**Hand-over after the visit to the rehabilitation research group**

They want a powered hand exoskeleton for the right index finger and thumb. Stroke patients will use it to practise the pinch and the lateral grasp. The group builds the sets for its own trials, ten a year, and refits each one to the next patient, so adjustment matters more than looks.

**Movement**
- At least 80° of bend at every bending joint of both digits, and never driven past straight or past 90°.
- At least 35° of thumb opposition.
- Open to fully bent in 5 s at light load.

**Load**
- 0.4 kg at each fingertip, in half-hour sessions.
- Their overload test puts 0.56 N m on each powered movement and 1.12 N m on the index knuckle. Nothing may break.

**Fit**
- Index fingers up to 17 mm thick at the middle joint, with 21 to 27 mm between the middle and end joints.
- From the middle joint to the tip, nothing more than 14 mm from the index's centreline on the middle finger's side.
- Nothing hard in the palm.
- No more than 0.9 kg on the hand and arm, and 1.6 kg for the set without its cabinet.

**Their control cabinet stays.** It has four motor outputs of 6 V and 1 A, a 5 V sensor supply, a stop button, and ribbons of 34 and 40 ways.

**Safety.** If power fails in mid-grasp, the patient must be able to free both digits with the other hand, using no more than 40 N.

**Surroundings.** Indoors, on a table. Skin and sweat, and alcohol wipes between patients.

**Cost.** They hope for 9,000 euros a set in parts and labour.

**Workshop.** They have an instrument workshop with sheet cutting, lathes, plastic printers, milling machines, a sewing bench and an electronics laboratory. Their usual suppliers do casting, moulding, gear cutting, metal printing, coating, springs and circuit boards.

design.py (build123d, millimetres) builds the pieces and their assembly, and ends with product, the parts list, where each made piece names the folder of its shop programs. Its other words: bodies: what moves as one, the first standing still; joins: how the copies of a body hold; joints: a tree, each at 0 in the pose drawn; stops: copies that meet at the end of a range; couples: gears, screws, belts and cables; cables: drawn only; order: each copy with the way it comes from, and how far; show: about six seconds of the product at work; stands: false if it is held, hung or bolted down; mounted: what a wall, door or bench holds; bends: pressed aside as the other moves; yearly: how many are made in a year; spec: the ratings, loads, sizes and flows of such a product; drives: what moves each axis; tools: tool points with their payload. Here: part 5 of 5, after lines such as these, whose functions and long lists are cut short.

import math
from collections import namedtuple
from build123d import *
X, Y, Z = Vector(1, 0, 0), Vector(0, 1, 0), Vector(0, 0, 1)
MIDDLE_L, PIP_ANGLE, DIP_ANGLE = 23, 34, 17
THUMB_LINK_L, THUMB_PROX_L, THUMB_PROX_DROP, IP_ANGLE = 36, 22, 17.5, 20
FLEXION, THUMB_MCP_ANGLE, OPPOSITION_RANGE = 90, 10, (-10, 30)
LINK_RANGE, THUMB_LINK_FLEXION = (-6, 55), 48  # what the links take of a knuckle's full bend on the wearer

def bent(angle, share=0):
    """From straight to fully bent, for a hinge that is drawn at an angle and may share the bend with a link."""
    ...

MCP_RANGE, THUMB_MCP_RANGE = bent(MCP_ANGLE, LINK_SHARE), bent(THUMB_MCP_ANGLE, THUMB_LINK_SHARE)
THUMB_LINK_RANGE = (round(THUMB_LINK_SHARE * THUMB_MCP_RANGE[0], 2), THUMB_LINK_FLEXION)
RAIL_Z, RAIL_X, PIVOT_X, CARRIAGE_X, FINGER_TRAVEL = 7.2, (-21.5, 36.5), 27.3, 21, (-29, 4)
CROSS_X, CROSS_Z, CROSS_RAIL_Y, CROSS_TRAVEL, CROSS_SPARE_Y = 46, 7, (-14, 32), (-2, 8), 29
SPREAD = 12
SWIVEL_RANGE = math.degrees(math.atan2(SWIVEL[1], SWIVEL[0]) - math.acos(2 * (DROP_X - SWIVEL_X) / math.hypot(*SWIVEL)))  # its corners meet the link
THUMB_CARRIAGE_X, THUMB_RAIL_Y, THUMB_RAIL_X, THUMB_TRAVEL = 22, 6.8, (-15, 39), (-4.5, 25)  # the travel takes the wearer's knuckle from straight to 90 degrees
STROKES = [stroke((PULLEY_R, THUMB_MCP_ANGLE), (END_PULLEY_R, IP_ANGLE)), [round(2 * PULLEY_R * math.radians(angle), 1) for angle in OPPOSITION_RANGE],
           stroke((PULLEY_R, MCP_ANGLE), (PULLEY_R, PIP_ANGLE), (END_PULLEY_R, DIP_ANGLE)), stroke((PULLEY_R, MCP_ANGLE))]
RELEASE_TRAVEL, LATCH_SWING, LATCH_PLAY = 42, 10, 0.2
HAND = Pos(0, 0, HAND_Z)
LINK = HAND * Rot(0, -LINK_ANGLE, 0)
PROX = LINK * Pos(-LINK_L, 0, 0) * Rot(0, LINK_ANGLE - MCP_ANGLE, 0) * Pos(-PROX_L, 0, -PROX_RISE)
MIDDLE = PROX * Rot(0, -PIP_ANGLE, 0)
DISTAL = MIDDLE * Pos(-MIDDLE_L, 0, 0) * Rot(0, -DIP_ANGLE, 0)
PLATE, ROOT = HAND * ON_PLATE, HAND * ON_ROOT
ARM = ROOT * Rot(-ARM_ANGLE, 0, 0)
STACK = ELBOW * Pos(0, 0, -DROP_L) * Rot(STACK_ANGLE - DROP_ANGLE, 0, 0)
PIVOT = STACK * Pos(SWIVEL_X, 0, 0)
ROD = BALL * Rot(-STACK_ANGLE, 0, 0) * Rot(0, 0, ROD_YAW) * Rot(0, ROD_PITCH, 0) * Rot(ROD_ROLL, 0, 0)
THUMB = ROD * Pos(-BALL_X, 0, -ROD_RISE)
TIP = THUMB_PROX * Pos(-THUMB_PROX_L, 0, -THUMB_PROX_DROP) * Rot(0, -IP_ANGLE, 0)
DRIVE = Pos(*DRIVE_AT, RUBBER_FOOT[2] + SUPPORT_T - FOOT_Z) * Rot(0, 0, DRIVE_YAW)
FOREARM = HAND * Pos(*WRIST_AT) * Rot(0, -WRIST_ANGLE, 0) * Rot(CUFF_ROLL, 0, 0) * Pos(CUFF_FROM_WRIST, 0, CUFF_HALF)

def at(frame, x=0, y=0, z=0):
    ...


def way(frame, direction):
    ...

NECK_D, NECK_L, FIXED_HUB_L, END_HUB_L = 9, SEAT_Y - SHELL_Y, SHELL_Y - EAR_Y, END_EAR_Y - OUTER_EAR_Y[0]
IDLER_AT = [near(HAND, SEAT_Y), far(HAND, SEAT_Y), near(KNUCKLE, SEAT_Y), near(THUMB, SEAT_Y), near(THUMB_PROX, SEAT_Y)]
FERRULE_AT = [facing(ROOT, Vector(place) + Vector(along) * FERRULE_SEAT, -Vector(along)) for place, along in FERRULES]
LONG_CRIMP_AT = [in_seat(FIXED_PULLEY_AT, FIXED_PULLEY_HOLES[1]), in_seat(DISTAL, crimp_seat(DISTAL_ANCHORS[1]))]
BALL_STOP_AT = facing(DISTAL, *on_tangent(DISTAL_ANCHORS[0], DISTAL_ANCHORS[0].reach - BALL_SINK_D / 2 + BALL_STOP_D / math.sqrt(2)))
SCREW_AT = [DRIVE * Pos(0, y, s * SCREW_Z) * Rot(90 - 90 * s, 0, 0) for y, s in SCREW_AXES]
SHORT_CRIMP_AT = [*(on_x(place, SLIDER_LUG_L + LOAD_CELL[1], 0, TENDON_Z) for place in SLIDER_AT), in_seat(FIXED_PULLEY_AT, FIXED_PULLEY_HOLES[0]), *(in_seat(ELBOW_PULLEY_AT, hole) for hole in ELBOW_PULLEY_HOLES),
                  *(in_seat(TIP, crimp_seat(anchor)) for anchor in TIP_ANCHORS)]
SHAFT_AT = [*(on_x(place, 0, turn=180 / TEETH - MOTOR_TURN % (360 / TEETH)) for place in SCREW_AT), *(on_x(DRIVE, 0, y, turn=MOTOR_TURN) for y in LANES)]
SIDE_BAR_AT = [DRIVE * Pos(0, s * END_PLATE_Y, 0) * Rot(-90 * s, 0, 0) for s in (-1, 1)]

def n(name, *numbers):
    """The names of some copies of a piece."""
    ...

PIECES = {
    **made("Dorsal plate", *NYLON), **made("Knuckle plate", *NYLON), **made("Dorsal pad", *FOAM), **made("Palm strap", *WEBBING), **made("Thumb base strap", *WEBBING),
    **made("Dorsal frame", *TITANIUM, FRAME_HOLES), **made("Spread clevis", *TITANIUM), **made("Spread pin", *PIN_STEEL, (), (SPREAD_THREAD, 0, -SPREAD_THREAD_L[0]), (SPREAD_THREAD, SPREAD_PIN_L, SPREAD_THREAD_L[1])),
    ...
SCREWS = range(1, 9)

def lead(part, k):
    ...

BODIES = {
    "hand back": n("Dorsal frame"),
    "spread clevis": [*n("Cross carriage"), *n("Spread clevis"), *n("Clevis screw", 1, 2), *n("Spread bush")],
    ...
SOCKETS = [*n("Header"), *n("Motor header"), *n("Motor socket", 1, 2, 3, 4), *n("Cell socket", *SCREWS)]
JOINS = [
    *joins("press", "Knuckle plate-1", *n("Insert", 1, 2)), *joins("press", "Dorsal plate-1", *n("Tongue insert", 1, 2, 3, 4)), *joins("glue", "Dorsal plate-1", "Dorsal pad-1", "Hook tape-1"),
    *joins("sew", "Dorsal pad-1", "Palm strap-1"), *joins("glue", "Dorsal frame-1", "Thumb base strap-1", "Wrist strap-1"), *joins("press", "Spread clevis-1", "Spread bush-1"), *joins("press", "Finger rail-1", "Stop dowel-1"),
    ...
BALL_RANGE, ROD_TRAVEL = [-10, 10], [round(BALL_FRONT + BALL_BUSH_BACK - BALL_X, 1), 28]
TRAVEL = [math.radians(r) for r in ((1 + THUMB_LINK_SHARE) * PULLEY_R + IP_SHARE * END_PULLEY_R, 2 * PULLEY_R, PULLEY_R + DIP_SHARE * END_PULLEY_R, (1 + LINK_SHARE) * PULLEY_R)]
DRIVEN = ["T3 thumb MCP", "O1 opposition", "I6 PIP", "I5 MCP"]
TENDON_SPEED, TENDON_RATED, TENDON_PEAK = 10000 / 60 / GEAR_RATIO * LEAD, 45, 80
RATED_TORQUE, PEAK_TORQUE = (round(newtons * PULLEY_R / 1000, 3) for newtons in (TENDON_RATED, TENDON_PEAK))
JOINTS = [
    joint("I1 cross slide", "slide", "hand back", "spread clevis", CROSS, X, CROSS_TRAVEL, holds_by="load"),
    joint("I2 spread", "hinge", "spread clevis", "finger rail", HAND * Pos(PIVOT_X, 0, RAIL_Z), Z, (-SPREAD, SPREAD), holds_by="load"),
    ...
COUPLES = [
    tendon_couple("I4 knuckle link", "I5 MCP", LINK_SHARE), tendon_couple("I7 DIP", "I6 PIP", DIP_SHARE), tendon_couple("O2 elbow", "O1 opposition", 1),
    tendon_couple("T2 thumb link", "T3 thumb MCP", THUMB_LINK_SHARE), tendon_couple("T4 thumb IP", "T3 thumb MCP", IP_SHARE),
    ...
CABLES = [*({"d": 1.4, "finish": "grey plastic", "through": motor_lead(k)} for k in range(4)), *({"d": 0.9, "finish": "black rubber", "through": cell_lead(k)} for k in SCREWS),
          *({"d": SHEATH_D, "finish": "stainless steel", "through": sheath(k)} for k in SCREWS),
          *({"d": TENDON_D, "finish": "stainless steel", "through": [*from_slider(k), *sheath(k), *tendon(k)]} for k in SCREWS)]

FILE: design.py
def put(copies, frame=HAND, direction=Z, travel=30):
    return {"put": [copies] if isinstance(copies, str) else copies, "from": way(frame, direction), "travel": travel}


def group(name, first, *steps, frame=HAND, direction=Z, travel=40):
    """A subassembly that is built aside and then fitted."""
    return [{"group": name, "steps": [{"put": [first] if isinstance(first, str) else first}, *steps]}, put(f"@{name}", frame, direction, travel)]


def fit_idler(k):
    return group(f"idler {k}", f"Idler-{k}", put([*n("Idler inner ring", k), *n("Idler outer ring", k)], IDLER_AT[k - 1], -Z, 8), frame=IDLER_AT[k - 1], travel=8)


def fit_pin(pin, k, frame):
    return [put(pin, frame, -Y, 45), put(f"Pin washer-{k}", frame, Y, 10), put(f"Pin screw-{k}", frame, Y, 12)]


def fit_end_shell(shell, k, frame, liner):
    return [*group(f"end shell {k}", shell, {"put": n("End pulley", k), "path": [way(frame, Y * (END_HUB_L + 0.3)), way(frame, X * 15)]}, put(f"Shell liner-{liner}", frame, -X, 20), frame=frame, direction=-X, travel=25),
            put(f"End sleeve-{k}", frame, -Y, 12), put(f"Sleeve screw-{k}", frame, Y, 10)]


def fit_screw(k):
    collars = [] if k % 2 == 0 else [step for j, direction in ((k, -X), (k + 1, X)) for step in (put(f"Stroke collar-{j}", DRIVE, direction, 45), put(f"Collar set screw-{j}", DRIVE, Z, 5))]
    return group(f"screw {k}", [lead("screw", k), lead("nut", k)], put(f"Slider-{k}", DRIVE, X, 60), put(f"Load cell-{k}", DRIVE, X, 10), *([] if k % 2 else [put(f"Magnet-{k // 2}", DRIVE, -Z, 5)]),
                 put([f"Thrust shaft ring-{k}", f"Thrust housing ring-{k}"], DRIVE, -X, 12), put(f"Guide rod-{k}", DRIVE, -X, 70), *collars, frame=DRIVE, direction=-X, travel=25)


def fit_tensioner(k):
    return [*group(f"tensioner {k}", f"Tensioner-{k}", put(f"Lock nut-{k}", DRIVE, X, 14), frame=DRIVE, direction=-X, travel=12), put(f"Ferrule-{k + 2}", DRIVE, -X, 6)]


def rings(*numbers):
    return [*n("Screw inner ring", *numbers), *n("Screw outer ring", *numbers)]


# Each sleeve is swaged on its bared rope and then drawn into its seat: first at the sliders, last at the hand. A sheath is bonded in its seat at the hand, and in its ferrule at the drive. Threading and tensioning are not listed
ORDER = [
    {"put": n("Dorsal plate")}, put(n("Tongue insert", 1, 2, 3, 4), PLATE, Z, 8),
    *group("knuckle plate", "Knuckle plate-1", put(n("Insert", 1, 2), PLATE, Z, 6), frame=PLATE, direction=-X), put(n("Plate screw", 1, 2), PLATE, Z, 10),
    put("Dorsal frame-1", PLATE), put(n("Tongue screw", 1, 2, 3, 4), PLATE, Z, 12),
    *group("cross slide", ["Cross rail-1", "Cross carriage-1"], *group("clevis", "Spread clevis-1", put("Spread bush-1", HAND, -Z, 6), direction=-X), put(n("Clevis screw", 1, 2), HAND, -X, 15)),
    put(n("Rail screw", 1, 2), HAND, -X, 10), *group("finger slide", ["Finger rail-1", "Finger carriage-1"], put("Stop dowel-1", HAND, -Z, 8), direction=-X, travel=30),
    put("Spread pin-1", HAND, Z, 12), put("Spread washer-1", HAND, Z, 8), put("Backing washer-1", HAND, Z, 8), put("Spread nut-1", HAND, Z, 8),
    put("Knuckle block-1", HAND, -X, 50), put(n("Carriage screw", 1, 2), HAND, -Z, 10), put("Rail cover-1", HAND, -X, 45), put(n("Block screw", 1, 2), HAND, Z, 10),
    *group("knuckle link", "Knuckle link-1", put(n("Bush", 1, 3), HAND, -Y, 6), put(n("Bush", 2, 4), HAND, Y, 6), direction=-Z, travel=20), put("Tail dowel-1", HAND, -Y, 32),
    *fit_idler(1), *fit_idler(2), *fit_pin("Knuckle pin-1", 1, HAND),
    *group("proximal shell", "Proximal shell-1", put("Fixed pulley-1", HAND, Y, 10), put("Stop pin-1", HAND, -Y, 26), put("Shell liner-1", PROX, -X, 20), frame=LINK, direction=-X, travel=20), *fit_idler(3), *fit_pin("Knuckle pin-2", 2, HAND),
    *group("middle shell", "Middle shell-1", put("Long bush-1", HAND, -Y, 8), put("Middle slide-1", MIDDLE, -X), put(n("Clamp bar", 1, 2), MIDDLE, Z, 5), put(n("Bar screw", 1, 2, 3, 4), MIDDLE, Z, 8),
           put("Shell liner-2", MIDDLE, -Z, 20), put("Middle pin-1", HAND, -Y, 12), put("Middle idler-1", HAND, Y, 6), frame=MIDDLE, direction=-Y), put("Middle screw-1", HAND, Y, 10),
    *fit_end_shell("Distal shell-1", 1, DISTAL, 3),
    *group("bracket", "Opposition bracket-1", *(put(f"Ferrule-{k}", place, Z, 5) for k, place in enumerate(FERRULE_AT, 1)),
           *group("opposition link", "Opposition link-1", put(["Bush-5", "Elbow bush-1"], ROOT, -X, 6), put(n("Bush", 6, 7), ROOT, X, 6), put("Narrow idler-1", ARM, Y, 18), put("Elbow pulley-1", ARM, -Y, 22),
                  put("Elbow dowel-1", ROOT, X, 12), frame=ARM, direction=-Y),
           put("Root pin-1", ROOT, -X, 25), put("Pin washer-5", ROOT, X, 5), put("Pin screw-5", ROOT, X, 8), put("Stop dowel-2", ROOT, X, 8), frame=ROOT, direction=-Y, travel=15), put("Bracket set screw-1", ROOT, -X, 10),
    *group("drop link", "Drop link-1", put("Elbow shaft-1", ROOT, X, 15), put("Elbow nut-1", ROOT, -X, 8),
           *group("pivot block", "Pivot block-1", put("Pivot bush-1", PIVOT, Z, 10), put("Swivel-1", PIVOT, -Z, 20), put("Swivel nut-1", PIVOT, Z, 8), put(["Rod end-1", "Rod end ball-1"], PIVOT, -Z, 8),
                  put("Swivel set screw-1", PIVOT, -X, 6), put("Thumb rod-1", ROD, -X, 15), put("Rod washer-1", ROD, X, 5), put("Rod screw-1", ROD, X, 8),
                  frame=STACK, direction=-X, travel=20),
           put(n("Pivot block screw", 1, 2), STACK, X, 12), frame=ROOT, direction=-X, travel=20), put("Pin washer-6", ROOT, X, 5), put("Pin screw-6", ROOT, X, 8),
    *group("thumb", "Thumb saddle-1", *(put([f"Thumb rail-{k}", f"Thumb carriage-{k}"], THUMB, Z, 10) for k in (1, 2)), put(n("Thumb rail screw", 1, 2, 3, 4), THUMB, Z, 10),
           *group("yoke", "Thumb yoke-1", put("Bush-8", THUMB, -Y, 6), put("Bush-9", THUMB, Y, 6), frame=THUMB, travel=20), put(n("Yoke screw", 1, 2, 3, 4), THUMB, Z, 10),
           *group("thumb link", "Thumb link-1", put("Ball bush-1", THUMB, X, 15), put("Long bush-2", THUMB, -X, 8), put("Bush-10", THUMB, -Y, 6), put("Bush-11", THUMB, Y, 6), put("Link stop screw-1", THUMB, -X, 7),
                  frame=THUMB, travel=20), *fit_idler(4), *fit_pin("Thumb pin-1", 3, THUMB),
           *group("thumb shell", "Thumb proximal shell-1", put("Shell liner-4", THUMB, X, 20), put("Shell stop screw-1", THUMB, -X, 12), frame=THUMB, direction=-X, travel=25), *fit_idler(5), *fit_pin("Thumb pin-2", 4, THUMB),
           *fit_end_shell("Thumb distal shell-1", 2, TIP, 5), put("Saddle liner-1", THUMB, X, 45), {"put": n("Thumb band"), "in_place": "wound"}, frame=ROD, direction=-X, travel=55),
    put("Dorsal pad-1", PLATE, -Z, 15), put("Hook tape-1", PLATE, Z, 10), {"put": n("Wrist strap"), "in_place": "wound"}, put("Strap clamp-1", HAND, -Z, 8), put(n("Strap screw", 1, 2), HAND, -Z, 10),
    {"put": n("Palm strap"), "in_place": "wound"}, {"put": n("Thumb base strap"), "in_place": "wound"},
    *group("drive", "Gear plate-1", put(n("Preload washer", *SCREWS), DRIVE, -X, 8), *(put(rings(k + 8), DRIVE, -X, 8) for k in SCREWS), *(step for k in SCREWS for step in fit_screw(k)),
           *(put([f"Gearmotor-{k}", f"Gearmotor shaft-{k}"], DRIVE, -X, 80) for k in range(1, 5)), put(n("Motor screw", *SCREWS), DRIVE, X, 10),
           *group("sheath plate", "Sheath plate-1",
                  *group("release", "Release latch-1", put("Anchor post-1", DRIVE, Z, 12), put("Anchor post-2", DRIVE, -Z, 12),
                         *group("anchor plate", "Anchor plate-1", put(n("Anchor bush", 1, 2), DRIVE, X, 22), put("Stop dowel-3", DRIVE, X, 6), *(step for k in SCREWS for step in fit_tensioner(k)), frame=DRIVE, direction=-X, travel=30),
                         put("Latch spring washer-1", DRIVE, X, 5), put("Latch washer-1", DRIVE, X, 5), put("Latch screw-1", DRIVE, X, 15), put(n("Post washer", 1, 2), DRIVE, -X, 5), put(n("Post end screw", 1, 2), DRIVE, -X, 10),
                         frame=DRIVE, direction=-X, travel=8),
                  put(n("Post screw", 1, 2), DRIVE, X, 14), frame=DRIVE, direction=-X, travel=15),
           *(step for k, place in enumerate(SIDE_BAR_AT) for step in (put(f"Side bar-{k + 1}", place, Z, 10), put(n("Side screw", *range(4 * k + 1, 4 * k + 5)), place, Z, 12))),
           *({"put": rings(k), "path": [way(DRIVE, X * -8), way(SCREW_AT[k - 1], Z * 20)]} for k in SCREWS),
           *(step for k in (*range(9, 13), *SCREWS) for step in (put(f"Gear-{k}", DRIVE, X, 15), put(f"Gear set screw-{k}", SHAFT_AT[k - 1], X, 6))),
           *({"put": n("Short crimp", k), "path": [way(DRIVE, X), way(SCREW_AT[k - 1], Z * 12)]} for k in SCREWS),
           *group("support", "Support plate-1", put(n("Board spacer", 1, 2, 3, 4), DRIVE, Z, 5), *group("board", "Sensor board-1", put(SOCKETS, DRIVE, Z, 10), travel=10), put(n("Board screw", 1, 2, 3, 4), DRIVE, Z, 12),
                  direction=-Z, travel=50),
           put(n("Foot screw", 1, 2, 3, 4), DRIVE, -Z, 12), put([*n("Motor plug", 1, 2, 3, 4), *n("Cell plug", *SCREWS)], DRIVE, Z, 6),
           put("Guard-1", DRIVE, Z, 65), *(put(n("Guard screw", 2 * k + 1, 2 * k + 2), place, Z, 8) for k, place in enumerate(SIDE_BAR_AT)), put(n("Rubber foot", 1, 2, 3, 4), DRIVE, -Z, 5)),
    *group("cuff", "Cuff-1", put("Cuff plate-1", FOREARM, Z, 10), put(n("Hook patch", 1, 2), FOREARM, -Y, 10), put(n("Cuff strap", 1, 2), FOREARM, -Z, 65)),
    put("Ball stop-1", BALL_STOP_AT, Z, 5), *(put(f"Long crimp-{k}", place, Z, 8) for k, place in enumerate(LONG_CRIMP_AT, 1)), *(put(f"Short crimp-{k}", SHORT_CRIMP_AT[k - 1], Z, 8) for k in range(9, 14)),
]

product = {
    "name": "HX index and thumb exoskeleton",
    "yearly": 10,
    "pieces": PIECES,
    "bodies": BODIES,
    "joins": JOINS,
    "joints": JOINTS,
    "couples": COUPLES,
    # Each hinge has stops of its own; the collars end the bend that the hinges on one line share.
    "stops": [{"joint": name, "at": value, "between": list(pair)} for name, span, *pairs in (
        ("I1 cross slide", CROSS_TRAVEL, ("Cross carriage-1", "Rail screw-1"), ("Cross carriage-1", "Rail screw-2")),
        ("I2 spread", (-SPREAD, SPREAD), *[("Finger rail-1", "Spread clevis-1")] * 2),
        ("I3 finger slide", FINGER_TRAVEL, ("Finger carriage-1", "Stop dowel-1"), ("Rail cover-1", "Spread clevis-1")),
        ("O1 opposition", OPPOSITION_RANGE, *[("Stop dowel-2", "Opposition bracket-1")] * 2), ("O2 elbow", OPPOSITION_RANGE, *[("Elbow dowel-1", "Elbow pulley-1")] * 2),
        ("I4 knuckle link", LINK_RANGE, *[("Tail dowel-1", "Knuckle block-1")] * 2), ("I5 MCP", MCP_RANGE, *[("Stop pin-1", "Knuckle link-1")] * 2),
        ("I6 PIP", bent(PIP_ANGLE), *[("Middle shell-1", "Proximal shell-1")] * 2), ("I7 DIP", bent(DIP_ANGLE), *[("Distal shell-1", "Middle slide-1")] * 2),
        ("T2 thumb link", THUMB_LINK_RANGE, ("Thumb yoke-1", "Thumb link-1"), ("Thumb yoke-1", "Link stop screw-1")),
        ("T3 thumb MCP", THUMB_MCP_RANGE, ("Thumb proximal shell-1", "Thumb link-1"), ("Shell stop screw-1", "Thumb link-1")),
        ("T4 thumb IP", bent(IP_ANGLE), *[("Thumb distal shell-1", "Thumb proximal shell-1")] * 2),
        ("O5 swivel", (-round(SWIVEL_RANGE, 1), round(SWIVEL_RANGE, 1)), *[("Swivel-1", "Drop link-1")] * 2),
        ("O4 rod slide", ROD_TRAVEL, ("Ball bush-1", "Rod end ball-1")),
        ("T1 thumb slide", THUMB_TRAVEL, ("Thumb rail screw-2", "Thumb carriage-1"), ("Thumb rail screw-1", "Thumb carriage-1")),
        *((f"slider {k}", STROKES[k // 2], (f"Slider-{k}", f"Stroke collar-{k}"), (f"Slider-{k}", f"Stroke collar-{k + 1}")) for k in SCREWS[0::2]),
        ("release", (-LATCH_PLAY, RELEASE_TRAVEL), ("Anchor bush-1", "Post washer-1"), ("Release latch-1", "Anchor post-1")),
        ("release latch", (0, LATCH_SWING), ("Release latch-1", "Anchor post-1"), ("Release latch-1", "Stop dowel-3"))) for value, pair in zip(span, pairs)],
    # The links reach the straps only if a knuckle is bent without its slide.
    "bends": [*(["Palm strap-1", copy] for copy in ("Idler-3", "Knuckle pin-2", "Proximal shell-1", "Knuckle link-1")), *(["Thumb band-1", copy] for copy in ("Thumb proximal shell-1", "Thumb distal shell-1"))],
    "drives": [{"joint": DRIVEN[k], "by": [f"Gearmotor-{k + 1}", f"Gearmotor shaft-{k + 1}"], "rated": RATED_TORQUE, "peak": PEAK_TORQUE, "speed": round(TENDON_SPEED / TRAVEL[k]),
                **({"with": "I5 MCP"} if DRIVEN[k] == "I6 PIP" else {})} for k in range(4)],
    "tools": [{"on": "Distal shell-1", "at": at(DISTAL, -10, 0, 0), "payload_kg": 0.4}, {"on": "Thumb distal shell-1", "at": at(TIP, -12, 0, -4), "payload_kg": 0.4}],
    "cables": CABLES,
    "order": ORDER,
    "show": [{"move": {"I5 MCP": -6, "I6 PIP": -28, "T3 thumb MCP": -6, "O1 opposition": -3, "I3 finger slide": 3, "I2 spread": -7, "I1 cross slide": 3, "T1 thumb slide": -3, "O4 rod slide": -3}, "seconds": 1.4},
             {"move": {"I5 MCP": 21, "I6 PIP": 32, "T3 thumb MCP": 15, "O1 opposition": 22, "I3 finger slide": -10, "I2 spread": 8, "I1 cross slide": 0, "T1 thumb slide": 7, "O4 rod slide": 0, "O5 swivel": -18}, "seconds": 3},
             {"move": {"I5 MCP": 0, "I6 PIP": -10, "T3 thumb MCP": 0, "O1 opposition": 8, "I3 finger slide": 0, "I2 spread": 0, "T1 thumb slide": 0, "O5 swivel": 0}, "seconds": 2.2},
             {"move": {"I5 MCP": 30, "I6 PIP": 30, "T3 thumb MCP": 20, "O1 opposition": 0, "I3 finger slide": -14, "O4 rod slide": 8, "T1 thumb slide": 10, "O5 swivel": -8}, "seconds": 2.5},
             {"move": {name: 0 for name in (*DRIVEN, "I3 finger slide", "O4 rod slide", "T1 thumb slide", "O5 swivel")}, "seconds": 2.2}],
    "stands": False,
    "mounted": ["Dorsal pad-1"],  # it is worn: the pad lies on the back of the hand and the cuff on the forearm, and the drive block stands on the table
    "spec": {"grams": 1272, "loads": [{"joint": name, "newton_metres": round(PEAK_TORQUE * (2 if name == "I5 MCP" else 1), 2)} for name in DRIVEN]},
}
